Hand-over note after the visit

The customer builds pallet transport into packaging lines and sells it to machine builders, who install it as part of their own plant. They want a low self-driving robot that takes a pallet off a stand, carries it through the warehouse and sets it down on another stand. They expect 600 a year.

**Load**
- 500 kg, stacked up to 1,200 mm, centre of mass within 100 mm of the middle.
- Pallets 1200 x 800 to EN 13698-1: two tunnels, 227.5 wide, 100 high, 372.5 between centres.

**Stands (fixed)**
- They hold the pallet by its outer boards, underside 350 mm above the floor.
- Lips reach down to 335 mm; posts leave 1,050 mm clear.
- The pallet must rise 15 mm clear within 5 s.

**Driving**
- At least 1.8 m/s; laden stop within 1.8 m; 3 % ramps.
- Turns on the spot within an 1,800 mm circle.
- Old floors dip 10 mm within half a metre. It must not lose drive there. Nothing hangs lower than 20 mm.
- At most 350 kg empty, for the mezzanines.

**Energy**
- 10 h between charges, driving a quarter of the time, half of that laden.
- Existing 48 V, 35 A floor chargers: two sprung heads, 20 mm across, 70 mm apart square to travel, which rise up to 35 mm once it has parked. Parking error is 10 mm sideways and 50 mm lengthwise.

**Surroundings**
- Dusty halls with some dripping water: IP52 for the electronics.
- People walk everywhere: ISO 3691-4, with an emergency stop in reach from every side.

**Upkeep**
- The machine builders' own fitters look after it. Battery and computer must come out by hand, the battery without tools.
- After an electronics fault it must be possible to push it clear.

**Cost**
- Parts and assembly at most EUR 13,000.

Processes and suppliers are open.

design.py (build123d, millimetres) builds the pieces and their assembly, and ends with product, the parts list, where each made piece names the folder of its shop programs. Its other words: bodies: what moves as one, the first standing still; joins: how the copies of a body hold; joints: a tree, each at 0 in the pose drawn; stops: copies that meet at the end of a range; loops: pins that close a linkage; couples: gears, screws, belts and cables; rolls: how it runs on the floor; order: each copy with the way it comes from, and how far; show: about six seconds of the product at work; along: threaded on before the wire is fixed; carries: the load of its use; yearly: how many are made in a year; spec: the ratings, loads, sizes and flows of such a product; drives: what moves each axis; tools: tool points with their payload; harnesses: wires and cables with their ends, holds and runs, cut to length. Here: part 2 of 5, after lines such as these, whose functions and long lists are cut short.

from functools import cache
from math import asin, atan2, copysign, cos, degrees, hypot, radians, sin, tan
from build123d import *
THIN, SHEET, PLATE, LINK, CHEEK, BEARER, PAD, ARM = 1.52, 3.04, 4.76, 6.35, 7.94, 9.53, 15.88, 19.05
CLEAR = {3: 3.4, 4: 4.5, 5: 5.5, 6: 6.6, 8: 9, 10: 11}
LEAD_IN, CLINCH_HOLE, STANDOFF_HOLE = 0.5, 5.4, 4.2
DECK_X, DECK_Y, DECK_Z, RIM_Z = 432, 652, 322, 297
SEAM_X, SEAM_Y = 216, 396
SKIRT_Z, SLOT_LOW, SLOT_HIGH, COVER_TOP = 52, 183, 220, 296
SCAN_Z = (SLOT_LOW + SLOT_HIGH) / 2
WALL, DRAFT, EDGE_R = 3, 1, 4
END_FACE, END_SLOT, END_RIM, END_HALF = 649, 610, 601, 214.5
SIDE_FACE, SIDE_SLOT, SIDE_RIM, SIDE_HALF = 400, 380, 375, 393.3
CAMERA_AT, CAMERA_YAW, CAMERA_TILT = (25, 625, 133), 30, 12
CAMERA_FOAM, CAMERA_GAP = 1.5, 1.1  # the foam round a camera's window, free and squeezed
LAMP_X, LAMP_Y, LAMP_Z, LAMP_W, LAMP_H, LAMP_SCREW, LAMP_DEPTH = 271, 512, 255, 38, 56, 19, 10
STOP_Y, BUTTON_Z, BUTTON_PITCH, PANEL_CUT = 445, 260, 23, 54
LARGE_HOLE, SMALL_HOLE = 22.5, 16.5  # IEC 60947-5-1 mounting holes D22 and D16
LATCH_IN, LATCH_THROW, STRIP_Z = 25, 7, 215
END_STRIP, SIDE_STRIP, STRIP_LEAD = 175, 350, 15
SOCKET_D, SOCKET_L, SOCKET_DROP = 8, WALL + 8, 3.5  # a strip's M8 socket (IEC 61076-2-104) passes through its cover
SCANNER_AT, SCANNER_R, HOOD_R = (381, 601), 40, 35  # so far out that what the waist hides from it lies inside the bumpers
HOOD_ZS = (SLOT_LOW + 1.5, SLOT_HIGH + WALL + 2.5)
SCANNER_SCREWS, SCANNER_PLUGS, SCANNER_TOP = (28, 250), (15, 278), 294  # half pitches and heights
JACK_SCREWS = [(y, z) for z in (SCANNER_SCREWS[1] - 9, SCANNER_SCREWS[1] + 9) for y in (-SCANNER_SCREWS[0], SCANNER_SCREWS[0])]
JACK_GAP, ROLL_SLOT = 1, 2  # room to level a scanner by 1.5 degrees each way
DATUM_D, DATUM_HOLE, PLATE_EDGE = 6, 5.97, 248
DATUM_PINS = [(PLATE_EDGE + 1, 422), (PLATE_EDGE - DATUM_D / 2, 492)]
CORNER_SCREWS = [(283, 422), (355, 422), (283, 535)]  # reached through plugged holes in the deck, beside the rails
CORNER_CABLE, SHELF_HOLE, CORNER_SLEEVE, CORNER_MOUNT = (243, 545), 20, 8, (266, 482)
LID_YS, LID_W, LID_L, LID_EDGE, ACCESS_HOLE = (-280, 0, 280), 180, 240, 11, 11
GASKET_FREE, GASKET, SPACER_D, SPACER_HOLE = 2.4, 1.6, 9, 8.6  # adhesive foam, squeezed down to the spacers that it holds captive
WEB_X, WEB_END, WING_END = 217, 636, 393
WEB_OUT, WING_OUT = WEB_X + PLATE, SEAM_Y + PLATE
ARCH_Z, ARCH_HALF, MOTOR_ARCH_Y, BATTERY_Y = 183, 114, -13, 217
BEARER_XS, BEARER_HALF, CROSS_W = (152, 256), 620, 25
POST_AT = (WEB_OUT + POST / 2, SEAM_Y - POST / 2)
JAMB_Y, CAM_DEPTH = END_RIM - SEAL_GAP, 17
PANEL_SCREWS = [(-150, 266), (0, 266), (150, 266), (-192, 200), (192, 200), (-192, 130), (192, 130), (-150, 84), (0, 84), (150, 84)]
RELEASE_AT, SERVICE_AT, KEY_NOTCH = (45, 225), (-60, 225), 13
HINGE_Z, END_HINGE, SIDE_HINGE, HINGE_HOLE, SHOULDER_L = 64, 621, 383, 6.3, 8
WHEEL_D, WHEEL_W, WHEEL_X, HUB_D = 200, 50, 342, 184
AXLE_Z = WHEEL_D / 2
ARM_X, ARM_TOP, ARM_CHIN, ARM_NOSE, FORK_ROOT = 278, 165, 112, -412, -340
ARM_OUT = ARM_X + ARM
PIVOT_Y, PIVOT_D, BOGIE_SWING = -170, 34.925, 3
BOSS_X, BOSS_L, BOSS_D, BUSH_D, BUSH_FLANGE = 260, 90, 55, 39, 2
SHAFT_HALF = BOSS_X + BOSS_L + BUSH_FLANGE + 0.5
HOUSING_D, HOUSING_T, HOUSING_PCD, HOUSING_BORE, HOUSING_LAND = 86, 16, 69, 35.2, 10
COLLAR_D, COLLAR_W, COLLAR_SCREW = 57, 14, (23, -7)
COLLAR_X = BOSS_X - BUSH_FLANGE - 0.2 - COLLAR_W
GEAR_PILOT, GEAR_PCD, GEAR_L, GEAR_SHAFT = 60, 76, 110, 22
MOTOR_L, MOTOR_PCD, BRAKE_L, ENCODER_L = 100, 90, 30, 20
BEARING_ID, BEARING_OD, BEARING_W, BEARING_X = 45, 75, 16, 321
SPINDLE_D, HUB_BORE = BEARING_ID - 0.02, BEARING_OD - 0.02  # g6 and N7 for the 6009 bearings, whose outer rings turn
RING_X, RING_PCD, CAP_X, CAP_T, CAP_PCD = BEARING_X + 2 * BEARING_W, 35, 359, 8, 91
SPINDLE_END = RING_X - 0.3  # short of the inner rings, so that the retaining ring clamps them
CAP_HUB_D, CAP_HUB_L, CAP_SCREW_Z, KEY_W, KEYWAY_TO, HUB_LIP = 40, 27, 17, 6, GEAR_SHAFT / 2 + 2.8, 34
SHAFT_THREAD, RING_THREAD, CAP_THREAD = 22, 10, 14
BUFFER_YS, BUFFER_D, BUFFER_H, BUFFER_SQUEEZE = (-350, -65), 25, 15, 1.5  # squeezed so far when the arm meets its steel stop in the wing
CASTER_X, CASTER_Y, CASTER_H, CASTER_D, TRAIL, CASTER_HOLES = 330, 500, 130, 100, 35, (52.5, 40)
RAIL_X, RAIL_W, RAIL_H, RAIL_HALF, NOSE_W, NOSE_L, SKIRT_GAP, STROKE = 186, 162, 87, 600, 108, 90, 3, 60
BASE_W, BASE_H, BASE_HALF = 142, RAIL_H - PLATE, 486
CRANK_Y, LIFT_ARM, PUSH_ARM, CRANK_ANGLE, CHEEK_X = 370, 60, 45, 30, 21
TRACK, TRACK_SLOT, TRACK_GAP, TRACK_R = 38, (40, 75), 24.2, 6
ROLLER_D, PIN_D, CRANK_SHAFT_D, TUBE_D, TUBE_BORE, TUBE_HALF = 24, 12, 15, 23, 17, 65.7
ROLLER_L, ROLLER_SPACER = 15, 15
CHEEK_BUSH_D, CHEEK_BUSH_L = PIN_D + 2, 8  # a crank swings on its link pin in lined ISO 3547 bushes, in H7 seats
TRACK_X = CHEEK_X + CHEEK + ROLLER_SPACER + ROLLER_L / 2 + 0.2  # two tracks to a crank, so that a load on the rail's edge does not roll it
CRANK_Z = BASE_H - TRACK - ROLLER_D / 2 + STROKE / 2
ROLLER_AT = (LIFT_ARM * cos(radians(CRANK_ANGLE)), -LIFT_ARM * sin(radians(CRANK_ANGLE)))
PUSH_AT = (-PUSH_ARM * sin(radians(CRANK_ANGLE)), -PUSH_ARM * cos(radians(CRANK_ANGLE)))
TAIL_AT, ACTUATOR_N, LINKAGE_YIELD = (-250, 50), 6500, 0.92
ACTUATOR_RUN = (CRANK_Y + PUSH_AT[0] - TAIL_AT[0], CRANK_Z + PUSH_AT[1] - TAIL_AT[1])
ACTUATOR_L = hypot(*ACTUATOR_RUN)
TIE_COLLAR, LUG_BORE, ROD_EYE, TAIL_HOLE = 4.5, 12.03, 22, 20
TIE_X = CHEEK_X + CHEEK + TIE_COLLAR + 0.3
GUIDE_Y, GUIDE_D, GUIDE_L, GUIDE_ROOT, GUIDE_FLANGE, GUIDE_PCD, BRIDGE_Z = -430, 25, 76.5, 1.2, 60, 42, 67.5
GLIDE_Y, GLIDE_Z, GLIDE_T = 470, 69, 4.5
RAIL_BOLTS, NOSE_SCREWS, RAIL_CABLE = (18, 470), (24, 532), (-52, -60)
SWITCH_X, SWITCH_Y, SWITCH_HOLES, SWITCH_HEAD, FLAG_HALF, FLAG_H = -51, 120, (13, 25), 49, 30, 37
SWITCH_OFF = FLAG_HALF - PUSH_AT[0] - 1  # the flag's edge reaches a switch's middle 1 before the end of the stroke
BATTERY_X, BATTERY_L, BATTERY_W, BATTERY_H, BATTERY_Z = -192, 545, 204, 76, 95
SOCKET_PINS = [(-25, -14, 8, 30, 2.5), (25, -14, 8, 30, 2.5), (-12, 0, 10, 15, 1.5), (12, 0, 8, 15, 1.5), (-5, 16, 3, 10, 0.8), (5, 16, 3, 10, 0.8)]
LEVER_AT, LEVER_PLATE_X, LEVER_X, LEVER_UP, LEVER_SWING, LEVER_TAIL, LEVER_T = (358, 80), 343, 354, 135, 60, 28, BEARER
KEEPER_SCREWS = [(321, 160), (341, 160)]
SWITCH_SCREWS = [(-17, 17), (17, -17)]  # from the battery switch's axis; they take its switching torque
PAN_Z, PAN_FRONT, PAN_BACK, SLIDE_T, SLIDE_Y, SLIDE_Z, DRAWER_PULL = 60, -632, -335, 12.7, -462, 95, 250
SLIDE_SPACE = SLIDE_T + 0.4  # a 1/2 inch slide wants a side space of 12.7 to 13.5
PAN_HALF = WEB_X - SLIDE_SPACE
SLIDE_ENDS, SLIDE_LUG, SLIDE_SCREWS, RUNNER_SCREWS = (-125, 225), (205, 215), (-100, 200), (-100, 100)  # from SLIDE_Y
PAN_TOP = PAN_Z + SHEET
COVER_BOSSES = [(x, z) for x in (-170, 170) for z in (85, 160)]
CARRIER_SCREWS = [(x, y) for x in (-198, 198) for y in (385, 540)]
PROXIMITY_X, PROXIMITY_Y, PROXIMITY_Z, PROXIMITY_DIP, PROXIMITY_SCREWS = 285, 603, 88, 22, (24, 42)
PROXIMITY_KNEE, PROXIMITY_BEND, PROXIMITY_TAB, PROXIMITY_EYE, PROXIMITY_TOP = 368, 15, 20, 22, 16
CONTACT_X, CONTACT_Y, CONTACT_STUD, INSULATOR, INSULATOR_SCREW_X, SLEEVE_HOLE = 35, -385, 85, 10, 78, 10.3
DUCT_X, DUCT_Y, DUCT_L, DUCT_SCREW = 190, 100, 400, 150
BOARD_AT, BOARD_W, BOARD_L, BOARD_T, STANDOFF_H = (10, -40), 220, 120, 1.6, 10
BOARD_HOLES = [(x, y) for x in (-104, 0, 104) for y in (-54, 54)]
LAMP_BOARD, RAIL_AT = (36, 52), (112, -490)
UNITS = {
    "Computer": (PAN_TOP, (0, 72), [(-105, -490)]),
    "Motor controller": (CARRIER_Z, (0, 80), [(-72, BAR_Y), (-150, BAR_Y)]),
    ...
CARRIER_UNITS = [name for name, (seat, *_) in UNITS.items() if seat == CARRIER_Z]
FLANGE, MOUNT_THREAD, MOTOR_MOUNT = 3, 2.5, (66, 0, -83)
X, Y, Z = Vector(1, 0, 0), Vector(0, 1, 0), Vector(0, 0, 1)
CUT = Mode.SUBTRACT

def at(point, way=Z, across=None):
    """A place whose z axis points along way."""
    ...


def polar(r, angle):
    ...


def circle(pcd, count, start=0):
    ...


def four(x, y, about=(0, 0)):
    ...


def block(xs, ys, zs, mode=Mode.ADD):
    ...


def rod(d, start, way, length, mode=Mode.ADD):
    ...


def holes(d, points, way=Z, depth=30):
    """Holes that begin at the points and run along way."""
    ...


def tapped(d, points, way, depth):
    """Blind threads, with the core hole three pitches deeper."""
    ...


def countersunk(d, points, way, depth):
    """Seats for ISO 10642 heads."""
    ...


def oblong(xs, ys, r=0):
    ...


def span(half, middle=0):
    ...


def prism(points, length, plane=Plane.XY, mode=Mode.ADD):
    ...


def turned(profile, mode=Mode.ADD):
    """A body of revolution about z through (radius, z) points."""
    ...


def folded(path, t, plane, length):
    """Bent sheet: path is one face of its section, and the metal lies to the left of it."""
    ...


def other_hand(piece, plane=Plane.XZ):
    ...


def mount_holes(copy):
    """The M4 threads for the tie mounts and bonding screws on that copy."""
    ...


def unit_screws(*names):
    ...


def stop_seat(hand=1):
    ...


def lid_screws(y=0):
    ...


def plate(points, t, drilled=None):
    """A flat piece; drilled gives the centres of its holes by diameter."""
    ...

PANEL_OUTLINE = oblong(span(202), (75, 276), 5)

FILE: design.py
def make_rear_panel():
    with BuildPart() as part:
        add(plate(PANEL_OUTLINE, THIN, {CLEAR[5]: PANEL_SCREWS, LARGE_HOLE: [RELEASE_AT, SERVICE_AT]}))
        block((RELEASE_AT[0], RELEASE_AT[0] + KEY_NOTCH), span(1.6, RELEASE_AT[1]), (0, THIN), CUT)
        for x, z in PANEL_SCREWS[:3]:  # open slots, so that it slides down off the three upper screws
            block(span(CLEAR[5] / 2, x), (z, z + 20), (0, THIN), CUT)
    return part.part


def make_deck_bearer():
    with BuildPart() as part:
        add(plate(oblong(BEARER_XS, span(BEARER_HALF), 5), BEARER, {10: four(*RAIL_BOLTS, (RAIL_X, 0))}))
        countersunk(10, [(POST_AT[0], y, BEARER) for y in span(POST_AT[1])], -Z, BEARER)
    return part.part


def make_cross_bearer():
    """Closes the bay between the deck's bearers."""
    return plate(oblong(span(BEARER_XS[0]), span(CROSS_W / 2)), BEARER)


LID_OUTLINE = oblong(span(LID_W / 2), span(LID_L / 2), 10)
LID_WINDOW = oblong(span(LID_W / 2 - 2 * LID_EDGE), span(LID_L / 2 - 2 * LID_EDGE), 10)


def make_lid():
    with BuildPart() as part:
        prism(LID_OUTLINE, SHEET)
        countersunk(4, [(*p, SHEET) for p in lid_screws()], -Z, SHEET)
    return part.part


def make_lid_ledge():
    with BuildPart() as part:
        add(plate(oblong(span(LID_W / 2 + 14), span(LID_L / 2 + 14), 15), PLATE, {4: lid_screws()}))
        prism(LID_WINDOW, PLATE, mode=CUT)
    return part.part


def make_lid_gasket():
    with BuildPart() as part:
        add(plate(LID_OUTLINE, GASKET_FREE, {SPACER_HOLE: lid_screws()}))
        prism(LID_WINDOW, GASKET_FREE, mode=CUT)
    return part.part


def make_lever_plate():
    y, z = LEVER_AT
    on_and_off = [(y + u, z + v) for turn in (0, LEVER_SWING) for u, v in [polar(LEVER_TAIL, LEVER_UP - 90 + turn)]]
    return plate([(y - 30, z - 30, 8), (SEAM_Y, z - 30), (SEAM_Y, z + 42), (y - 30, z + 42, 8)], PLATE, {LARGE_HOLE: [LEVER_AT], CLEAR[5]: on_and_off + [(y + u, z + v) for u, v in SWITCH_SCREWS]})


def make_battery_lever():
    with BuildPart() as part:
        add(plate([(-11, -LEVER_TAIL - 11, 10), (11, -LEVER_TAIL - 11, 10), (14, -13, 6), (82, -9, 8), (82, 9, 8), (-15, 15, 10)], LEVER_T, {10: [(0, -LEVER_TAIL)]}))
        prism(oblong(span(4.15), span(4.15)), LEVER_T, mode=CUT)
    return part.part


def make_lever_keeper():
    """The shut lever lies behind its toe, so that the battery's thrust goes into the wing and not into the switch."""
    x, toe, low, top = LEVER_X + LEVER_T + 0.3, BATTERY_Y + BATTERY_W / 2 + 3, LEVER_AT[1] + 20, SLOT_LOW - 5
    with BuildPart() as part:
        folded([(x + PLATE, toe), (x + PLATE, SEAM_Y), (KEEPER_SCREWS[0][0] - 11, SEAM_Y)], PLATE, Plane.XY.offset(low), top - low)
        prism(oblong((toe + 17, SEAM_Y + 20), (low - 20, low + 24), 8), 100, Plane.YZ.offset(x - 80), CUT)
        holes(6, [(u, SEAM_Y, z) for u, z in KEEPER_SCREWS], -Y, PLATE)
    return part.part


def make_carrier_plate():
    units = unit_screws(*CARRIER_UNITS)
    return plate(oblong(span(208), (365, 552), 6), LINK, {4: [p[:2] for p in units], CLEAR[4]: CARRIER_SCREWS})


def corner_plate(nose):
    """Lies in an upper corner under its screws; its flange stands behind the stop button. nose: the outline's far corners."""
    z, seat = SLOT_HIGH + WALL, stop_seat()
    heel, top = ((seat * Pos(0, (height - BUTTON_Z) / cos(radians(DRAFT)), -WALL)).position.X for height in (z, BUTTON_Z + 22))
    near, far = span(24, STOP_Y)
    with BuildPart() as part:
        prism([(PLATE_EDGE, 408, 6), (370, 408, 6), (385, near, 6), (400, near), (400, far), (385, far, 6), *nose, (268, 550, 6), (268, 520, 6), (PLATE_EDGE, 500, 6)], SHEET, Plane.XY.offset(z))
        folded([(400, z), (heel, z), (top, BUTTON_Z + 22)], SHEET, Plane.XZ.offset(-far), far - near)
        holes(CLEAR[5], [(*p, z) for p in CORNER_SCREWS], Z, SHEET)
        holes(4, [(*CORNER_MOUNT, z)], Z, SHEET)
        with Locations(seat):
            Cylinder(LARGE_HOLE / 2, 6 * WALL, mode=CUT)
    return part.part


def make_corner_plate():
    return corner_plate([(298, 550, 6)])


def make_scanner_bracket():
    """A corner plate with a second flange, whose two screws draw the scanner's back onto a jack screw above and below each: these set its pitch, and the slots its roll.
    The flange bridges the jack screws, so the two screws are tightened to 1.2 N m only, with thread locker.
    Cover and scanner slide off as one, under the deck, and come back to the same place, where the V notch and the straight edge meet the shelf's two pins."""
    out, (x, y) = Vector(*polar(1, 45)), DATUM_PINS[0]
    along, back, half, z = out.cross(Z), Vector(SCANNER_AT) - out * (SCANNER_R + JACK_GAP), SCANNER_R - 2, SLOT_HIGH + WALL
    apex = x + DATUM_D / 2 / sin(radians(45))
    with BuildPart() as part:
        add(corner_plate([tuple(back - out * 20 + along * u)[:2] for u in (half, -half)]))
        folded([(-20, z), (0, z), (0, JACK_SCREWS[-1][1] + 6)], SHEET, Plane(origin=back - along * half, x_dir=out, z_dir=along), 2 * half)
        with BuildSketch(Plane(origin=back + Z * SCANNER_SCREWS[1], x_dir=along, z_dir=-out)), Locations(*((u, 0) for u in span(SCANNER_SCREWS[0]))):
            SlotCenterToCenter(ROLL_SLOT, CLEAR[5], rotation=90)
        extrude(amount=SHEET, mode=CUT)
        holes(4, [back + along * u + Z * height for u, height in JACK_SCREWS], -out, SHEET)
        prism([(apex, y), (apex - 7, y + 7), (apex - 7, y - 7)], SHEET, Plane.XY.offset(z), CUT)
    return other_hand(part.part)


SENSOR_SEATS = [Pos(PROXIMITY_X, 0), Pos(PROXIMITY_KNEE, 0) * Rot(0, PROXIMITY_BEND, 0) * Pos(PROXIMITY_TAB, 0)]


def make_sensor_bracket():
    """It leans on the web, which dips the inner sensor; its bent end dips the outer one."""
    tip = (SENSOR_SEATS[1] * Pos(14, 0)).position
    with BuildPart() as part:
        folded([(WEB_OUT, PROXIMITY_SCREWS[1] + 9), (WEB_OUT, 0), (PROXIMITY_KNEE, 0), (tip.X, tip.Z)], PLATE, Plane.XZ.offset(-13), 26)
        holes(CLEAR[5], [(WEB_OUT, 0, z) for z in PROXIMITY_SCREWS], X, PLATE)
        with Locations(*SENSOR_SEATS):
            Cylinder(6.25, 4 * PLATE, mode=CUT)
    return part.part


PAN_NUTS = [p[:2] for p in unit_screws("Computer")] + [(x, RAIL_AT[1]) for x in span(60, RAIL_AT[0])]


def make_drawer_pan():
    with BuildPart() as part:
        folded([(-PAN_HALF, 116), (-PAN_HALF, PAN_Z), (PAN_HALF, PAN_Z), (PAN_HALF, 116)], SHEET, Plane.XZ.offset(-PAN_BACK), 262)
        block(span(186), (PAN_FRONT + 10, PAN_BACK), (PAN_Z, PAN_TOP))
        for x in span(COVER_BOSSES[-1][0]):
            folded([(PAN_FRONT, 172), (PAN_FRONT, PAN_Z), (PAN_FRONT + 30, PAN_Z)], SHEET, Plane.YZ.offset(x - 16), 32)
        holes(CLEAR[4], [(x, PAN_FRONT, z) for x, z in COVER_BOSSES], Y, SHEET)
        holes(CLEAR[4], [(-PAN_HALF, SLIDE_Y + y, SLIDE_Z) for y in RUNNER_SCREWS], X, 2 * PAN_HALF)
        holes(CLINCH_HOLE, [(*p, PAN_Z) for p in PAN_NUTS], Z, SHEET)
        mount_holes("Drawer pan-1")
    return part.part


def make_camera_bracket():
    """An angle that leans back; its origin lies on the pan, under the middle of the camera's glass."""
    lean = radians(CAMERA_TILT)
    normal, up = Vector(0, cos(lean), sin(lean)), Vector(0, -sin(lean), cos(lean))
    seat = Z * (CAMERA_AT[2] - PAN_TOP) - normal * 22
    top, heel = seat + up * 30, seat - up * (seat.Z / cos(lean))
    with BuildPart() as part:
        folded([(heel.Y - 20, 0), (heel.Y, 0), (top.Y, top.Z)], SHEET, Plane.YZ.offset(-9.6), 19.2)
        holes(CLEAR[3], [seat + up * u for u in span(22.5)], -normal, SHEET)
        prism(oblong(span(6.5), span(4.5), 2), SHEET, Plane(origin=seat - up * 36, x_dir=X, z_dir=-normal), CUT)
    return part.part


def make_camera_seal():
    """Lies on a camera's face, round its window, and is squeezed by the camera panel."""
    with BuildPart() as part:
        add(plate(oblong(span(10.5), span(41.5), 9.5), CAMERA_FOAM))
        prism(oblong(span(6.3), span(36.5), 5.8), CAMERA_FOAM, mode=CUT)
    return part.part


def make_charge_contact():
    with BuildPart() as part:
        prism(oblong(span(22), span(CONTACT_STUD + 20), 10), PLATE)
        countersunk(6, [(0, y, 0) for y in span(CONTACT_STUD)], Z, PLATE)
    return part.part


INSULATOR_SIZE = (92, CONTACT_STUD + 40, 10)  # half width, half length, corner radius


def make_contact_insulator():
    x, y, r = INSULATOR_SIZE
    return plate(oblong(span(x), span(y), r), INSULATOR, {SLEEVE_HOLE: four(CONTACT_X, CONTACT_STUD), 4: four(INSULATOR_SCREW_X, CONTACT_STUD)})


def make_power_board():
    return plate(oblong(span(BOARD_W / 2), span(BOARD_L / 2)), BOARD_T, {3.2: BOARD_HOLES})


def make_lamp_board():
    return plate(oblong(span(LAMP_BOARD[0] / 2), span(LAMP_BOARD[1] / 2)), BOARD_T, {3.2: [(0, y) for y in span(LAMP_SCREW)]})


# ---------------------------------------------------------------- bogies and wheels
# Turned pieces lie along z, which points outward on the robot.


def make_bogie_arm():
    with BuildPart() as part:
        prism([(52, 50, 45), (52, ARM_TOP, 45), (ARM_NOSE, ARM_TOP, 4), (ARM_NOSE, ARM_CHIN, 4), (-378, ARM_CHIN, 30), (PIVOT_Y - 40, 50, 60)], ARM)
        block((ARM_NOSE, FORK_ROOT), (CASTER_H, CASTER_H + PAD + 0.2), (0, ARM), CUT)
        holes(GEAR_PILOT, [(0, AXLE_Z)])  # H7, for the gearbox's and the spindle's pilots
        holes(BOSS_D, [(PIVOT_Y, AXLE_Z)])
        holes(CLEAR[6], [(u, AXLE_Z + v) for u, v in circle(GEAR_PCD, 6)])
    return part.part


def make_front_caster_pad():
    corners = [(262, 556, 10), (262, 440, 10), (ARM_X - 8, 425, 10), (ARM_X - 8, -FORK_ROOT, 4), (315, -FORK_ROOT, 4), (330, 420, 20), (398, 444, 10), (398, 556, 10)]
    return plate(corners, PAD, {10: four(*CASTER_HOLES, (CASTER_X, CASTER_Y))})


def make_pivot_shaft():
    with BuildPart() as part:
        Cylinder(PIVOT_D / 2, 2 * SHAFT_HALF)
        chamfer(part.edges().filter_by(GeomType.CIRCLE), LEAD_IN)
        for s in (-1, 1):
            tapped(10, [(0, 0, s * SHAFT_HALF)], Z * -s, SHAFT_THREAD)
    return part.part


def make_pivot_housing():
    """The standing shaft lies in a short land, which lets the welded web be 1.5 degrees out of square. The set screw presses it up, the way the load does; sealant closes the gap."""
    r, bore, (near, far) = HOUSING_D / 2, HOUSING_BORE / 2, span(HOUSING_LAND / 2, HOUSING_T / 2)
    with BuildPart() as part:
        turned([(19, -4.5), (24.5, -4.5), (25, -4), (25, 0), (r, 0), (r, HOUSING_T - 1), (r - 1, HOUSING_T), (19, HOUSING_T), (bore, far), (bore, near)])
        holes(8, circle(HOUSING_PCD, 4, 45), Z, HOUSING_T)
        holes(8, [(0, 0, HOUSING_T / 2)], -Y, r)
    return part.part


def make_pivot_boss():
    r, seat = BOSS_D / 2 - 0.05, ARM_OUT - BOSS_X  # it goes into the arm up to its collar, is welded, and is then bored
    with BuildPart() as part:
        turned([(BUSH_D / 2 + 0.8, 0), (26, 0), (27, 1), (27, seat - ARM - 2), (r, seat - ARM), (r, seat), (31, seat), (31, seat + 6), (27, seat + 10), (27, BOSS_L - 1), (26, BOSS_L),
                (BUSH_D / 2 + 0.8, BOSS_L), (BUSH_D / 2, BOSS_L - 0.8), (BUSH_D / 2, 0.8)])
    return part.part


def make_pivot_washer():
    with BuildPart() as part:
        rod(50, (0, 0, 0), Z, PLATE)
        holes(CLEAR[10], [(0, 0)])
    return part.part


def make_wheel_spindle():
    seat, shoulder, end = SPINDLE_D / 2, BEARING_X - ARM_OUT, SPINDLE_END - ARM_OUT
    pilot = GEAR_PILOT / 2 - 0.015
    with BuildPart() as part:
        turned([(18, -8), (pilot - 0.8, -8), (pilot, -7.2), (pilot, 0), (46, 0), (46, 7.5), (45.5, 8), (26, 8), (26, shoulder), (seat, shoulder), (seat, end - 1), (seat - 0.6, end),
                (12, end), (12, -1), (17.5, -1), (17.5, -7.5)])
        holes(CLEAR[6], circle(GEAR_PCD, 6), Z, 8)
        tapped(4, [(*p, end) for p in circle(RING_PCD, 4, 45)], -Z, RING_THREAD)
    return part.part


def make_retaining_ring():
    with BuildPart() as part:
        rod(52, (0, 0, 0), Z, PLATE)
        holes(23, [(0, 0)])
        countersunk(4, [(*p, PLATE) for p in circle(RING_PCD, 4, 45)], -Z, PLATE)
    return part.part


HUB_POCKET = [(54, WHEEL_W / 2 + 5), (57, 6, 5), (80, 6, 5), (83, WHEEL_W / 2 + 5)]


def make_wheel_hub():
    half, seat, face, r = WHEEL_W / 2, BEARING_X - WHEEL_X, CAP_X - WHEEL_X, HUB_BORE / 2
    with BuildPart() as part:
        turned([(HUB_LIP, -half), (HUB_D / 2, -half), (HUB_D / 2, half), (65, half), (65, face), (r + 0.8, face), (r, face - 0.8), (r, seat), (HUB_LIP, seat)])
        for s in (-1, 1):
            turned([(p[0], s * p[1], *p[2:]) for p in HUB_POCKET], CUT)
        tapped(5, [(*p, face) for p in circle(CAP_PCD, 6)], -Z, CAP_THREAD)
    return part.part


def make_tyre():
    """Polyurethane, 92 Shore A, moulded onto the primed hub."""
    with BuildPart() as part:
        turned([(HUB_D / 2, -WHEEL_W / 2), (WHEEL_D / 2, 1 - WHEEL_W / 2, 4), (WHEEL_D / 2, WHEEL_W / 2 - 1, 4), (HUB_D / 2, WHEEL_W / 2)])
    return part.part


def make_drive_cap():
    spigot, r, bore, hub = RING_X - CAP_X, HUB_BORE / 2 - 0.02, GEAR_SHAFT / 2, CAP_HUB_D / 2
    with BuildPart() as part:
        turned([(HUB_LIP, spigot), (r - 0.6, spigot), (r, spigot + 0.6), (r, 0), (53.5, 0), (53.5, CAP_T - 1), (52.5, CAP_T), (hub, CAP_T),
                (hub, CAP_HUB_L - 1), (hub - 1, CAP_HUB_L), (bore, CAP_HUB_L), (bore, 0.6), (bore + 0.6, 0), (HUB_LIP, 0)])
        countersunk(5, [(*p, CAP_T) for p in circle(CAP_PCD, 6)], -Z, CAP_T)
        block((0, KEYWAY_TO), span(KEY_W / 2), (0, CAP_HUB_L), CUT)  # DIN 6885 keyway, 6 x 6
        holes(6, [(0, 0, CAP_SCREW_Z)], Y)
    return part.part


# ---------------------------------------------------------------- lift
# Pins lie along z from under their heads; flat links are drawn in (y, z).


def make_rail_base():
    with BuildPart() as part:
        folded([(-BASE_W / 2, BASE_H), (-BASE_W / 2, 0), (BASE_W / 2, 0), (BASE_W / 2, BASE_H)], PLATE, Plane.XZ.offset(-BASE_HALF), 2 * BASE_HALF)
        holes(CRANK_SHAFT_D + 0.2, [(-BASE_W / 2, y, CRANK_Z) for y in span(CRANK_Y)], X, BASE_W)
        holes(8.2, [(-BASE_W / 2, y, GLIDE_Z) for y in span(GLIDE_Y)], X, BASE_W)
        block((-BASE_W / 2, RAIL_CABLE[0] + 16), span(17, RAIL_CABLE[1]), (0, 16), CUT)
        holes(TAIL_HOLE, [(-BASE_W / 2, *TAIL_AT)], X, PLATE)  # the tail pin goes in here
        holes(CLEAR[10], four(*RAIL_BOLTS))
        holes(4, [(SWITCH_X, y) for y in switch_screws()])
    return part.part


def make_guide_block():
    """Welded under the top, it spreads the guide pin's moment across it; its tongue passes between the crank's cheeks as the top is hooked on."""
    half = [(56, -46, 6), (56, 14, 6), (30, 14), (CHEEK_X - 1, 22), (CHEEK_X - 1, 33, 4)]
    return plate(half + [(-p[0], *p[1:]) for p in half[::-1]], CHEEK, {GUIDE_D + 2 * GUIDE_ROOT + 0.2: [(0, 0)], 6: circle(GUIDE_PCD, 6, 30)})


def make_guide_pin():
    """Goes in from above once the forks are on their rollers, and holds the top lengthwise: fully raised, its shank bears 7 kN before it yields, with the rollers 12 inside their forks."""
    r, flange = GUIDE_D / 2, GUIDE_FLANGE / 2
    with BuildPart() as part:
        turned([(0, -PLATE), (flange, -PLATE), (flange, 0), (r + GUIDE_ROOT, 0), (r + GUIDE_ROOT, CHEEK - 4), (r, CHEEK), (r, GUIDE_L - 1), (r - 1, GUIDE_L), (0, GUIDE_L)])
        countersunk(6, [(*p, -PLATE) for p in circle(GUIDE_PCD, 6, 30)], Z, PLATE)
    return part.part


def make_guide_bridge():
    """The greased guide pin runs in its slot, which leaves the sideways guidance to the glide buttons."""
    with BuildPart() as part:
        prism(oblong(span(BASE_W / 2 - PLATE), span(25)), LINK)
        with BuildSketch():
            SlotCenterToCenter(3, GUIDE_D + 0.6)
        extrude(amount=LINK, mode=CUT)
    return part.part


def make_lift_stop():
    """The actuator's eye meets its face at the end of the stroke."""
    return plate([(0, PLATE), (42, PLATE), (42, 11, 2), (6, 28, 2), (0, 28)], PAD)


def switch_screws():
    return [y + u for y in span(SWITCH_OFF, SWITCH_Y) for u in SWITCH_HOLES]


def make_base_nose():
    half = BASE_W / 2 - 1.5
    with BuildPart() as part:
        folded([(half, 0), (half, 22), (40, NOSE_L - 16), (-40, NOSE_L - 16), (-half, 22), (-half, 0)], THIN, Plane.XY, STROKE + 8)
    return part.part


def make_tail_lug():
    return plate([(-36, PLATE), (74, PLATE), (74, 13, 3), (20, 27, 10), (15, TAIL_AT[1] + 15, 14), (-15, TAIL_AT[1] + 15, 14)], CHEEK, {LUG_BORE: [(0, TAIL_AT[1])]})


def make_crank_cheek():
    with BuildPart() as part:
        with BuildSketch():
            eyes = [(Vector(0, 0), 19), (Vector(PUSH_AT), 11.5), (Vector(ROLLER_AT), 11.5)]
            corners = []
            for (a, ra), (b, rb) in zip(eyes, eyes[1:] + eyes[:1]):
                way, lean = (b - a).normalized(), (ra - rb) / (b - a).length
                out = way * lean + way.cross(Z) * (1 - lean**2) ** 0.5
                corners += [a + out * ra, b + out * rb]
                with Locations(a):
                    Circle(ra)
            Polygon(*corners, align=None)
        extrude(amount=CHEEK)
        holes(TUBE_D + 0.2, [(0, 0)])
        holes(CHEEK_BUSH_D, [PUSH_AT])
        holes(LUG_BORE, [ROLLER_AT])
    return part.part


def sleeve(outside, bore, length):
    with BuildPart() as part:
        Cylinder(outside / 2, length)
        Cylinder(bore / 2, length, mode=CUT)
        chamfer(part.edges().filter_by(GeomType.CIRCLE), LEAD_IN)
    return part.part


def make_crank_tube():
    return sleeve(TUBE_D, TUBE_BORE, 2 * TUBE_HALF)


def make_roller():
    return sleeve(ROLLER_D, PIN_D + 2, ROLLER_L)


def make_tie_rod():
    near, far = span(FLAG_HALF, SWITCH_Y)  # the flag that the limit switches see
    pin = Vector(-CRANK_Y, 0) + Vector(ROLLER_AT) - Vector(PUSH_AT)  # a roller pin dips into a notch here
    with BuildPart() as part:
        with BuildSketch():
            SlotCenterToCenter(2 * CRANK_Y, 23)
        extrude(amount=LINK)
        prism([(near, 0), (far, 0), (far, FLAG_H, 2), (near, FLAG_H, 2)], LINK)
        prism([(pin.X - 24, pin.Y + 11), (pin.X, pin.Y - 13, 9), (pin.X + 24, pin.Y + 11)], LINK, mode=CUT)
        holes(PIN_D + 2, [(y, 0) for y in span(CRANK_Y)])
    return part.part


def make_track_block(stock=0):
    """A fork under the top channel, from its crank's shaft in y; the roller runs in its slot."""
    high, low, mouth, root = BASE_H - TRACK, BASE_H - TRACK - TRACK_GAP, TRACK_SLOT[0], TRACK_SLOT[1] - stock
    slot = [(mouth, low + stock), (root, low + stock, TRACK_R), (root, high - stock, TRACK_R), (mouth, high - stock), (mouth, high + 6)]
    return plate([(mouth - 16, BASE_H), (root + stock + 14, BASE_H), (root + stock + 14, low - 10, 8), (mouth, low - 10), *slot], PAD)


CLIPS = {9: (18.5, 1.1), 12: (23, 1.3)}  # DIN 6799: groove, outside, thickness
ROLLER_GRIP, TAIL_GRIP, LINK_GRIP, SHAFT_GRIP = 2 * TRACK_X + ROLLER_L + 0.4, 2 * (CHEEK_X + CHEEK) + 0.8, 2 * (TIE_X + LINK) + 0.6, BASE_W + 0.9


def clevis_pin(d, grip, groove):
    r, width = d / 2 - 0.02, {9: 1.3, 12: 1.6}[groove]
    end = grip + width + 2.5
    with BuildPart() as part:
        turned([(0, -3), (d / 2 + 1.7, -3), (d / 2 + 1.7, 0), (r, 0), (r, grip), (groove / 2, grip), (groove / 2, grip + width), (r, grip + width), (r, end - 0.8), (r - 0.8, end), (0, end)])
    return part.part


def make_roller_pin():
    return clevis_pin(PIN_D, ROLLER_GRIP, 9)


def make_tail_pin():
    return clevis_pin(PIN_D, TAIL_GRIP, 9)


def make_link_pin():
    return clevis_pin(PIN_D, LINK_GRIP, 9)


def make_crank_shaft():
    return clevis_pin(CRANK_SHAFT_D, SHAFT_GRIP, 12)


# ---------------------------------------------------------------- standard parts

HEADS = {"ISO4762": {3: (5.5, 3), 4: (7, 4), 5: (8.5, 5), 6: (10, 6), 8: (13, 8), 10: (16, 10)}, "ISO7380": {4: (7.6, 2.2), 5: (9.5, 2.75), 6: (10.5, 3.3)}, "TAPPING": {2.9: (5.5, 2.4), 4.2: (8, 3.5)}}


@cache
def make_screw(name):
    standard, size = SCREWS[name].split()
    d, length = map(float, size.lstrip("M").split("x"))
    with BuildPart() as part:
        rod(d, (0, 0, 0), -Z, length)
        head, high = HEADS.get(standard, {}).get(d, (0, 0))
        if standard == "ISO10642":
            turned([(0, 0), (1.12 * d, 0), (d / 2, -0.62 * d), (0, -0.62 * d)])
        elif standard == "ISO4762":
            rod(head, (0, 0, 0), Z, high)
        elif head:
            turned([(0, 0), (head / 2, 0), (head / 2, 0.25 * high), (0.28 * head, high), (0, high)])
        prism(circle(d * (0.9 if standard == "ISO4762" else 0.6), 6), 0.5 * d, Plane.XY.offset(high - 0.5 * d), CUT)
    return part.part


def ring(outside, bore, length, flange=None):
    """A bush or ring on z = 0; its flange (diameter, thickness) lies below."""
    with BuildPart() as part:
        rod(outside, (0, 0, 0), Z, length)
        if flange:
            rod(flange[0], (0, 0, 0), -Z, flange[1])
        Cylinder(bore / 2, 2 * length + 20, mode=CUT)
    return part.part


def nut(d, flats, high):
    with BuildPart() as part:
        prism(circle(flats / cos(radians(30)), 6, 30), high)
        holes(d, [(0, 0)])
    return part.part


def clip(groove):
    outside, t = CLIPS[groove]
    with BuildPart() as part:
        add(ring(outside, groove, t))
        block((0, outside), span(0.42 * groove), (0, t), CUT)
    return part.part


def grommet(hole, t, bore, collar=2):
    """Its bore closes round the cable or bundle."""
    with BuildPart() as part:
        r = hole / 2
        turned([(bore / 2, -2), (r, -2), (r + 1.2, 0), (r, 0), (r, t), (r + 3, t), (r + 2, t + collar), (bore / 2, t + collar)])
    return part.part


def make_rail_plug():
    r = TAIL_HOLE / 2
    with BuildPart() as part:
        turned([(0, -2), (r - 0.5, -2), (r + 0.8, 0), (r, 0), (r, PLATE), (r + 2, PLATE), (r + 1, PLATE + 1.5), (0, PLATE + 1.5)])
    return part.part


def make_glide_button():
    with BuildPart() as part:
        turned([(0, -GLIDE_T), (10, -GLIDE_T, 1), (10, 0), (4, 0), (4, PLATE + 0.2), (4.5, PLATE + 0.2), (3.5, PLATE + 3), (2.6, PLATE + 3), (2.6, 0), (0, 0)])
        block(span(5), span(1), (0, PLATE + 3), CUT)
    return part.part


def make_hatch_pin():
    """Its shoulder seats on z = 0."""
    with BuildPart() as part:
        turned([(0, SHOULDER_L + 4.5), (5, SHOULDER_L + 4.5), (5, SHOULDER_L), (3, SHOULDER_L), (3, 0), (2.5, 0), (2.5, -6), (0, -6)])
        prism(circle(3.5, 6), 3, Plane.XY.offset(SHOULDER_L + 2), CUT)
    return part.part


def make_washer_screw():
    with BuildPart() as part:
        turned([(0, -7.2), (2, -7.2), (2, 0), (4.5, 0), (4.5, 0.8), (3.8, 0.8), (3.8, 1.3), (2.1, 3), (0, 3)])
        prism(circle(2.9, 6), 2, Plane.XY.offset(1.5), CUT)
    return part.part


def make_clinch_nut():
    with BuildPart() as part:
        turned([(2, -0.9), (CLINCH_HOLE / 2, -0.9), (CLINCH_HOLE / 2, 0), (3.95, 0), (3.95, 2), (2, 2)])
    return part.part


def make_deck_plug():
    r = ACCESS_HOLE / 2
    with BuildPart() as part:
        turned([(0, PLATE), (r + 1, PLATE), (r, PLATE - 1), (r, 0), (r + 0.8, 0), (r - 0.5, -3), (0, -3)])
    return part.part


def make_shaft_collar():
    """Clamped last, against a feeler gauge, it sets a bogie's end float whatever the frame's width."""
    seat = (*COLLAR_SCREW, COLLAR_W / 2)
    with BuildPart() as part:
        add(ring(COLLAR_D, PIVOT_D, COLLAR_W))
        block((0, COLLAR_D), span(0.8), (0, COLLAR_W), CUT)
        holes(10.5, [seat], -Y)
        holes(CLEAR[6], [seat], Y, -COLLAR_SCREW[1])
        holes(6, [seat], Y)
    return part.part


def make_key():
    with BuildPart() as part:
        block((GEAR_SHAFT / 2 - 3.5, GEAR_SHAFT / 2 + 2.5), span(KEY_W / 2), (1, CAP_HUB_L - 1))
    return part.part


def make_datum_pin():
    with BuildPart() as part:
        rod(DATUM_D, (0, 0, 0), Z, 16)
        chamfer(part.edges().filter_by(GeomType.CIRCLE), LEAD_IN)
    return part.part


def make_buffer():
    with BuildPart() as part:
        rod(BUFFER_D, (0, 0, 0), Z, BUFFER_H)
        rod(6, (0, 0, 0), -Z, 12)
    return part.part

def make_tie_mount():
    """A saddle with its captive screw."""
    with BuildPart() as part:
        block(span(11), span(7), (0, 5.7))
        rod(8, (0, 0, 3.5), Z, 5, CUT)
        rod(7.6, (0, 0, 3.5), Z, 2.2)
        prism(circle(2.9, 6), 2, Plane.XY.offset(4.4), CUT)
        rod(4, (0, 0, 0), -Z, MOUNT_THREAD)
        for x in span(7.5):
            block(span(2.5, x), span(7), (1.5, 3.5), CUT)
    return part.part


def make_tie_pad():
    with BuildPart() as part:
        block(span(10), span(10), (0, 1.5))
        block(span(5), span(3), (0, 5.5))
        block(span(3), span(3), (1.5, 3.5), CUT)
    return part.part


def make_duct():
    with BuildPart() as part:
        block(span(20), span(DUCT_L / 2), (0, 45))
        block(span(18.5), span(DUCT_L / 2), (FLANGE, 45), CUT)
        with Locations((0, 0, 30)), GridLocations(0, 25, 1, 15):
            Box(40, 8, 30, mode=CUT)
        holes(CLEAR[4], [(0, y) for y in span(DUCT_SCREW)])
    return part.part


def make_din_rail():
    """EN 60715, 35 x 7.5."""
    with BuildPart() as part:
        half = [(13.5, 0), (13.5, 6.5), (17.5, 6.5), (17.5, 7.5), (12.5, 7.5), (12.5, 1)]
        prism(half + [(-y, z) for y, z in half[::-1]], 140, Plane.YZ.offset(-70))
        holes(CLEAR[4], [(x, 0) for x in span(60)])
    return part.part


# ---------------------------------------------------------------- bought units

SHAFT_END = CAP_X + CAP_HUB_L - ARM_X


def make_gearbox():
    with BuildPart() as part:
        rod(90, (0, 0, 0), -Z, GEAR_L - 18)
        prism(oblong(span(40), span(40), 6), 18, Plane.XY.offset(-GEAR_L))
        rod(GEAR_PILOT - 0.03, (0, 0, 0), Z, 5)
        rod(GEAR_SHAFT + 0.1, (0, 0, -GEAR_L), Z, GEAR_L + 5, CUT)
        rod(70, (0, 0, -GEAR_L), Z, 3.5, CUT)
        holes(6, circle(GEAR_PCD, 6), -Z, 16)
        holes(5, [(*p, -GEAR_L) for p in circle(MOTOR_PCD, 4, 45)], Z, 14)
    return part.part


def make_gearbox_output():
    with BuildPart() as part:
        rod(GEAR_SHAFT - 0.02, (0, 0, -55), Z, 55 + SHAFT_END)
        chamfer(part.edges().sort_by(Axis.Z)[-1], 0.8)
        with Locations((0, 0, CAP_X - ARM_X)):
            add(make_key(), mode=CUT)
    return part.part


def make_gearbox_input():
    with BuildPart() as part:
        rod(GEAR_SHAFT, (0, 0, 5 - GEAR_L), Z, GEAR_L - 60.1)
        rod(16, (0, 0, 5 - GEAR_L), Z, 30, CUT)
        block((0, 10), span(2.5), (5 - GEAR_L, 35 - GEAR_L), CUT)
    return part.part


def make_motor():
    with BuildPart() as part:
        prism(oblong(span(40), span(40), 6), MOTOR_L, Plane.XY.offset(-MOTOR_L))
        for x, y in four(40, 40):  # flutes in which the key reaches the flange screws
            prism(oblong(span(14, x), span(14, y), 5), MOTOR_L - 8, Plane.XY.offset(-MOTOR_L), CUT)
        rod(69.97, (0, 0, 0), Z, 3)
        block((40, 66), span(15), (-98, -68))
        rod(16.1, (0, 0, 3), -Z, MOTOR_L + 3, CUT)
        rod(45, (0, 0, -15), -Z, 70, CUT)
        holes(CLEAR[5], circle(MOTOR_PCD, 4, 45), -Z, 8)
        holes(4, [(*p, -MOTOR_L) for p in circle(62, 3, 60)], Z, 10)
        holes(4, [MOTOR_MOUNT], -X, 6)
    return part.part


def make_rotor():
    with BuildPart() as part:
        rod(16, (0, 0, 35), -Z, 35 + MOTOR_L + BRAKE_L - 2)
        block((0, 10), span(2.5), (8, 33))  # the key of its shaft
        rod(44, (0, 0, -15.2), -Z, 69.6)
        rod(8, (0, 0, 0), -Z, MOTOR_L + BRAKE_L + 12)
    return part.part


def make_brake():
    with BuildPart() as part:
        rod(74, (0, 0, 0), -Z, BRAKE_L)
        rod(16.2, (0, 0, 0), -Z, BRAKE_L, CUT)
        holes(CLEAR[4], circle(62, 3, 60), -Z, BRAKE_L)
        holes(3, [(0, y, -BRAKE_L) for y in span(23)], Z, 8)
    return part.part


def make_encoder():
    with BuildPart() as part:
        rod(38, (0, 0, 0), -Z, ENCODER_L)
        prism(oblong(span(6), span(28), 5), 2, Plane.XY.offset(-2))
        rod(8.2, (0, 0, 0), -Z, 14, CUT)
        holes(CLEAR[3], [(0, y) for y in span(23)], -Z)
    return part.part


def make_caster_plate():
    with BuildPart() as part:
        prism(oblong(span(66), span(54), 10), 6, Plane.XY.offset(CASTER_H - 6))
        rod(84, (0, 0, CASTER_H - 6), -Z, 8)
        rod(30, (0, 0, CASTER_H - 14), -Z, 10)
        holes(CLEAR[10], [(*p, CASTER_H) for p in four(*CASTER_HOLES)], -Z, 6)
    return part.part


def make_caster_fork():
    with BuildPart() as part:
        rod(88, (0, 0, CASTER_H - 14.1), -Z, 12)
        prism([(-30, CASTER_H - 25), (TRAIL - 14, CASTER_D / 2 - 16, 10), (TRAIL + 18, CASTER_D / 2 - 16, 14), (42, CASTER_H - 25)], 20, Plane.YZ.offset(-10))
        rod(30.1, (0, 0, CASTER_H - 14), -Z, 10.1, CUT)
        rod(20, (-38, TRAIL, CASTER_D / 2), X, 76)
    return part.part


def make_caster_wheel():
    with BuildPart() as part:
        turned([(10.05, 10.2), (20, 10.2), (22, 12), (CASTER_D / 2, 12, 3), (CASTER_D / 2, 38, 3), (38, 38), (35, 33), (23, 33), (20, 38), (10.05, 38)])
    return part.part


def make_actuator():
    """Along y from its tail pin: brake and motor, gear, screw tube."""
    with BuildPart() as part:
        rod(26, (-CHEEK_X + 0.5, 0, 0), X, 2 * CHEEK_X - 1)
        block(span(15), (0, 28), span(12))
        rod(54, (0, 26, 0), Y, 165)
        prism(oblong(span(27), span(27), 9), 70, Plane.XZ.offset(-260))
        rod(44, (0, 260, 0), Y, 35)
        rod(30, (0, 295, 0), Y, 225)
        block((-58, -20), (40, 80), (-6, 20))
        rod(20.1, (0, 520, 0), -Y, 150, CUT)
        holes(PIN_D, [(-CHEEK_X, 0, 0)], X, 2 * CHEEK_X)
    return part.part


def make_actuator_rod():
    with BuildPart() as part:
        rod(20, (0, 372, 0), Y, ACTUATOR_L - 372)
        rod(ROD_EYE, (-CHEEK_X + 0.5, ACTUATOR_L, 0), X, 2 * CHEEK_X - 1)
        holes(PIN_D, [(-CHEEK_X, ACTUATOR_L, 0)], X, 2 * CHEEK_X)
    return part.part


def make_limit_switch():
    """Its head looks along x, above the tie rod, where only the flag passes."""
    with BuildPart() as part:
        block((-9, -1), span(6), (0, SWITCH_HEAD))
        block(span(9), span(6), span(6, SWITCH_HEAD))
        block((-9, 5), (-6, 33), (0, 4))
        with BuildSketch(), Locations(*((0, y) for y in SWITCH_HOLES)):
            SlotCenterToCenter(4, CLEAR[4], rotation=90)
        extrude(amount=4, mode=CUT)
    return part.part


def make_scanner():
    """Hood down; x is the middle of its view."""
    r, neck_z = SCANNER_R, HOOD_ZS[1]
    with BuildPart() as part:
        prism([(-r, -r, 4), (r, -r, r - 1), (r, r, r - 1), (-r, r, 4)], SCANNER_TOP - neck_z, Plane.XY.offset(neck_z))
        fillet(part.edges().group_by(Axis.Z)[-1], 3)
        holes(5, [(-r, y, SCANNER_SCREWS[1]) for y in span(SCANNER_SCREWS[0])], X, 10)
        for y in span(SCANNER_PLUGS[0]):
            rod(12, (-r, y, SCANNER_PLUGS[1]), -X, 4)
    return part.part


def make_scanner_hood():
    with BuildPart() as part:
        turned([(0, HOOD_ZS[1]), (HOOD_R, HOOD_ZS[1]), (HOOD_R, SLOT_HIGH), (HOOD_R - 6, HOOD_ZS[0], 3), (0, HOOD_ZS[0])])
    return part.part


def make_camera():
    with BuildPart() as part:
        prism(oblong(span(11), span(42), 10), 22, Plane.XY.offset(-22))
        holes(3, [(0, y, -22) for y in span(22.5)], Z, 6)
    return part.part


def make_proximity_sensor():
    """Its lens looks along x."""
    with BuildPart() as part:
        rod(12, (0, 0, PROXIMITY_TOP), -Z, PROXIMITY_TOP + PROXIMITY_EYE + 7)
        prism(circle(19, 6), 4, Plane.XY.offset(-4))
        block((4, 6), span(6), span(7, -PROXIMITY_EYE), CUT)
        rod(7, (4, 0, -PROXIMITY_EYE), X, 0.8)
    return part.part


def make_stop_button():
    with BuildPart() as part:
        turned([(0, -34), (10.5, -34), (10.5, -14), (11, -14), (11, 0), (15, 0), (15, 3), (10, 5), (10, 10), (17, 11), (17, 20, 3), (8, 23), (0, 23)])
    return part.part


def button(d, key=False):
    with BuildPart() as part:
        turned([(0, -20), (d / 2, -20), (d / 2, 0), (d / 2 + 2.5, 0), (d / 2 + 2, 2.5), (d / 2 - 0.5, 2.5), (d / 2 - 1, 3.5), (0, 3.5)])
        if key:
            block(span(1.5), span(d / 2 - 2), (3, 12))
    return part.part


def make_brake_release():
    """A cam switch behind the panel; a nib on its neck keeps it from turning."""
    with BuildPart() as part:
        prism(oblong(span(15), span(15), 3), 62, Plane.XY.offset(-THIN - 62))
        rod(22, (0, 0, -THIN), Z, THIN + 6)
        block((0, KEY_NOTCH - 0.2), span(1.4), (-THIN, -0.2))
        block(span(2), span(9), (6, 18))
    return part.part


def make_service_socket():
    with BuildPart() as part:
        add(button(22))
        block(span(6), span(5), (-6, 4), CUT)
    return part.part


def make_latch():
    """Its neck stands out through the slot's back wall, at z = 0; the bolt points along x."""
    with BuildPart() as part:
        block(span(12), span(11), (-21, -WALL))
        turned([(0, -WALL), (8, -WALL), (8, 3), (7, 3), (7, 5, 1), (0, 5)])
        block((-9 - LATCH_THROW + 6, 12), span(5.1), (-18.1, -11.9), CUT)
    return part.part


def make_latch_bolt():
    with BuildPart() as part:
        prism([(-3, -18), (LATCH_IN - 1.5, -18), (LATCH_IN + 4.5, -12.5), (LATCH_IN + 4.5, -12), (-3, -12)], 10, Plane.XZ.offset(-5))
    return part.part


def make_turn_latch():
    with BuildPart() as part:
        turned([(4.05, 0.1 - CAM_DEPTH), (11, 0.1 - CAM_DEPTH), (11, -WALL), (8, -WALL), (8, 3), (4.05, 3)])
    return part.part


def make_turn_latch_cam():
    """The cam's ramped edges draw the drawer onto its seals."""
    face, back = -CAM_DEPTH, -CAM_DEPTH - 3
    with BuildPart() as part:
        turned([(0, back), (4, back), (4, 3.1), (7, 3.1), (7, 5.5, 1), (0, 5.5)])
        block(span(8), span(0.8), (4, 6), CUT)
        prism([(-5, back), (5, back), (5, back + 1), (1, face), (-1, face), (-5, back + 1)], LATCH_IN + 5, Plane.YZ.offset(-6))
    return part.part


def strip(half):
    with BuildPart() as part:
        prism([(0, -4), (4, -4, 2), (4, 3), (0, 3)], 2 * half, Plane.YZ.offset(-half))
        rod(SOCKET_D + 4, (half - STRIP_LEAD, 0, -SOCKET_DROP), Y, 1.5)
        rod(SOCKET_D, (half - STRIP_LEAD, 0, -SOCKET_DROP), -Y, SOCKET_L)
    return part.part


def make_battery():
    with BuildPart() as part:
        prism(oblong(span(BATTERY_W / 2), (0, BATTERY_H), 5), BATTERY_L, Plane.YZ)
        chamfer(part.edges().group_by(Axis.X)[0], 4)
        prism(oblong((BATTERY_L - 10, BATTERY_L + 30), span(55), 9), 12, Plane.XY.offset(32))
        block((BATTERY_L, BATTERY_L + 22), span(45), (30, 50), CUT)
        rod(28, (BATTERY_L, -79, 52), X, 8)  # capped inlet for the cable charger, which also wakes a flat pack
        rod(18, (BATTERY_L, -79, 20), X, 5)  # fuse
        for y, z, d, length, _ in SOCKET_PINS:
            holes(d + 0.2, [(0, y, BATTERY_H / 2 + z)], X, length + 1)
    return part.part


def make_battery_socket():
    with BuildPart() as part:
        block((-WEB_X - BATTERY_X, 0), span(32), span(30))
        for y, z, d, length, taper in SOCKET_PINS:
            rod(d, (0, y, z), X, length - 3 * taper)
            with Locations(at((length - 3 * taper, y, z), X)):
                Cone(d / 2, d / 2 - taper, 3 * taper, align=(Align.CENTER, Align.CENTER, Align.MIN))
        holes(6, [(-WEB_X - BATTERY_X, y, 0) for y in span(22)], X, 14)
    return part.part


def make_battery_switch():
    with BuildPart() as part:
        prism(oblong(span(23), span(23), 8), 36, Plane.XY.offset(-36))
        rod(22, (0, 0, 0), Z, 10)
        rod(12.1, (0, 0, 10), -Z, 25, CUT)
        rod(30.2, (0, 0, -15), Z, 6.2, CUT)
        holes(5, SWITCH_SCREWS, -Z, 10)
    return part.part


def make_switch_shaft():
    seat = LEVER_X - LEVER_PLATE_X
    with BuildPart() as part:
        rod(12, (0, 0, seat), -Z, seat + 14.9)
        rod(30, (0, 0, -14.9), Z, 6)
        block(span(4), span(4), (seat, seat + LEVER_T - 0.5))
        holes(5, [(0, 0, seat + LEVER_T)], -Z, 13)
    return part.part


def make_pull_pin_sleeve():
    with BuildPart() as part:
        rod(10, (0, 0, 0), -Z, LEVER_T)
        prism(circle(15, 6), 10)
        Cylinder(2.55, 30, mode=CUT)
    return part.part


def make_pull_pin():
    with BuildPart() as part:
        turned([(0, -20), (2, -20), (2.5, -19.5), (2.5, 10), (5, 10), (5, 16), (8, 18), (8, 23, 2), (0, 23)])
    return part.part


def make_slide():
    """The ends of its groove stop the runner's lug."""
    with BuildPart() as part:
        block(SLIDE_ENDS, span(22), (0, SLIDE_T - 2))
        block(SLIDE_ENDS, span(13.1), (6, SLIDE_T), CUT)
        block((SLIDE_LUG[0] - DRAWER_PULL, SLIDE_LUG[1]), span(3, 9), (2, 6), CUT)
        holes(5, [(y, 0) for y in SLIDE_SCREWS], Z, 6)
    return part.part


def make_slide_runner():
    """Its sprung mounting tabs take up the side space."""
    with BuildPart() as part:
        block(SLIDE_ENDS, span(13), (6.1, SLIDE_T))
        block(SLIDE_LUG, span(2.5, 9), (2.5, 6.1))
        for y in RUNNER_SCREWS:
            block(span(10, y), span(6), (SLIDE_T, SLIDE_SPACE))
        holes(4, [(y, 0) for y in RUNNER_SCREWS])
    return part.part


def flanged(name, size, r=3, fins=0):
    """A case on a flange with two screw holes."""
    (dx, dy), (w, l, h) = UNITS[name][1], size
    with BuildPart() as part:
        prism(oblong(span(w / 2), span(l / 2), r), h)
        prism(oblong(span(dx + 7 if dx else w / 2 - r / 2), span(dy + 7 if dy else l / 2 - r / 2), 3), FLANGE)
        holes(CLEAR[4], [(dx, dy), (-dx, -dy)])
        for k in range(fins):
            for x in span(w / 2):
                block(span(4, x), span(l / 2), span(1.5, 9 + 6 * k), CUT)
    return part.part


STUDS, STUD_Z = {"Safety contactor": [(-13, 0), (13, 0)], "Charge contactor": [(0, -13), (0, 13)]}, 58


def contactor(name):
    with BuildPart() as part:
        add(flanged(name, (54, 54, STUD_Z), 26))
        for p in STUDS[name]:
            rod(6, (*p, STUD_Z), Z, 12)
    return part.part


def make_computer():
    with BuildPart() as part:
        add(flanged("Computer", (150, 128, 55), 4, 7))
        holes(3, [(x, -20, 55) for x in span(52)], -Z, 8)
    return part.part


def make_router():
    with BuildPart() as part:
        prism(oblong(span(45), span(36), 4), 38)
        prism(oblong(span(58), span(10), 3), FLANGE)
        holes(CLEAR[3], [(x, 0) for x in span(52)])
    return part.part


def make_antenna():
    """Its adhesive face lies on z = 0."""
    with BuildPart() as part:
        prism(oblong(span(25), span(9), 3), 2, Plane.XY.offset(-2))
        rod(8, (0, 0, -2), -Z, 6)
    return part.part


def make_safety_plc():
    with BuildPart() as part:
        block(span(54), span(48), (4, 100))
        prism([(-16.8, 4), (16.8, 4), (16.8, 6.5), (17.6, 6.5), (17.6, 7.5), (-17.6, 7.5), (-17.6, 6.5), (-16.8, 6.5)], 108, Plane.YZ.offset(-54), CUT)
        for x in (-27, 0, 27):
            block(span(0.5, x), span(48), (98, 100), CUT)
    return part.part


# ---------------------------------------------------------------- places

HERE, ABOUT = Location(), Rot(0, 0, 180)
BOTH = [HERE, ABOUT]
SIDES = {"left": 1, "right": -1}
CORNERS = {"rear left": (HERE, 1), "front right": (ABOUT, 1), "front left": (HERE, -1), "rear right": (ABOUT, -1)}
CASTERS = {"front left": (1, -1), "front right": (-1, -1), "rear left": (1, 1), "rear right": (-1, 1)}
HATCHES = {"left": (Rot(0, 0, -90), SIDE_SLOT, SEAM_Y, SIDE_HINGE), "right": (Rot(0, 0, 90), SIDE_SLOT, SEAM_Y, SIDE_HINGE), "rear": (HERE, END_SLOT, WEB_X, END_HINGE)}
FLIP = Rot(180, 0, 0)


def each(*lists):
    """Every product of one place from each list."""
    return [a * b for a in lists[0] for b in each(*lists[1:])] if lists else [HERE]


def spots(points, z=0):
    return [Pos(p[0], p[1], p[2] + z if len(p) > 2 else z) for p in points]


def up(*heights):
    return [Pos(0, 0, z) for z in heights]


def lengthwise(x):
    """For a plate drawn in (y, z), from x on."""
    return Location(Plane.YZ.offset(x))


def crosswise(y):
    """For a plate drawn in (x, z), up to y."""
    return Location(Plane.XZ.offset(-y))


def outward(x, y=0, z=AXLE_Z):
    """A left and a right place whose z axes point outward, with x toward the rear."""
    return [at((s * x, y, z), X * s, Y) for s in SIDES.values()]


def in_corners(z, t):
    """For a flat piece drawn at the rear left; the other hand is the same piece turned over."""
    return [turn * (Pos(0, 0, z) if hand > 0 else Pos(0, 0, z + t) * FLIP) for turn, hand in CORNERS.values()]


def latch_seats(turn, slot, keeper):
    return [turn * at((s * (keeper - LATCH_IN), slot, SCAN_Z), Y, X * s) for s in (1, -1)]


def across(x, y, z):
    """A pin's place in a rail."""
    return at((x, y, z), X, -Z)


RAILS = each(BOTH, [Pos(RAIL_X, 0, DECK_Z)])
CRANKS = each(RAILS, [Pos(0, y, CRANK_Z) for y in (CRANK_Y, -CRANK_Y)])
ACTUATORS = each(RAILS, [Pos(0, *TAIL_AT) * Rot(degrees(atan2(ACTUATOR_RUN[1], ACTUATOR_RUN[0])), 0, 0)])
CASTER_SEATS = [Pos(i * CASTER_X, j * CASTER_Y) for i, j in CASTERS.values()]
COLLARS = [at((s * COLLAR_X, PIVOT_Y, AXLE_Z), X * s, Y * s) for s in SIDES.values()]
SCANNERS = each(BOTH, [Pos(SCANNER_AT[0], -SCANNER_AT[1]) * Rot(0, 0, -45)])
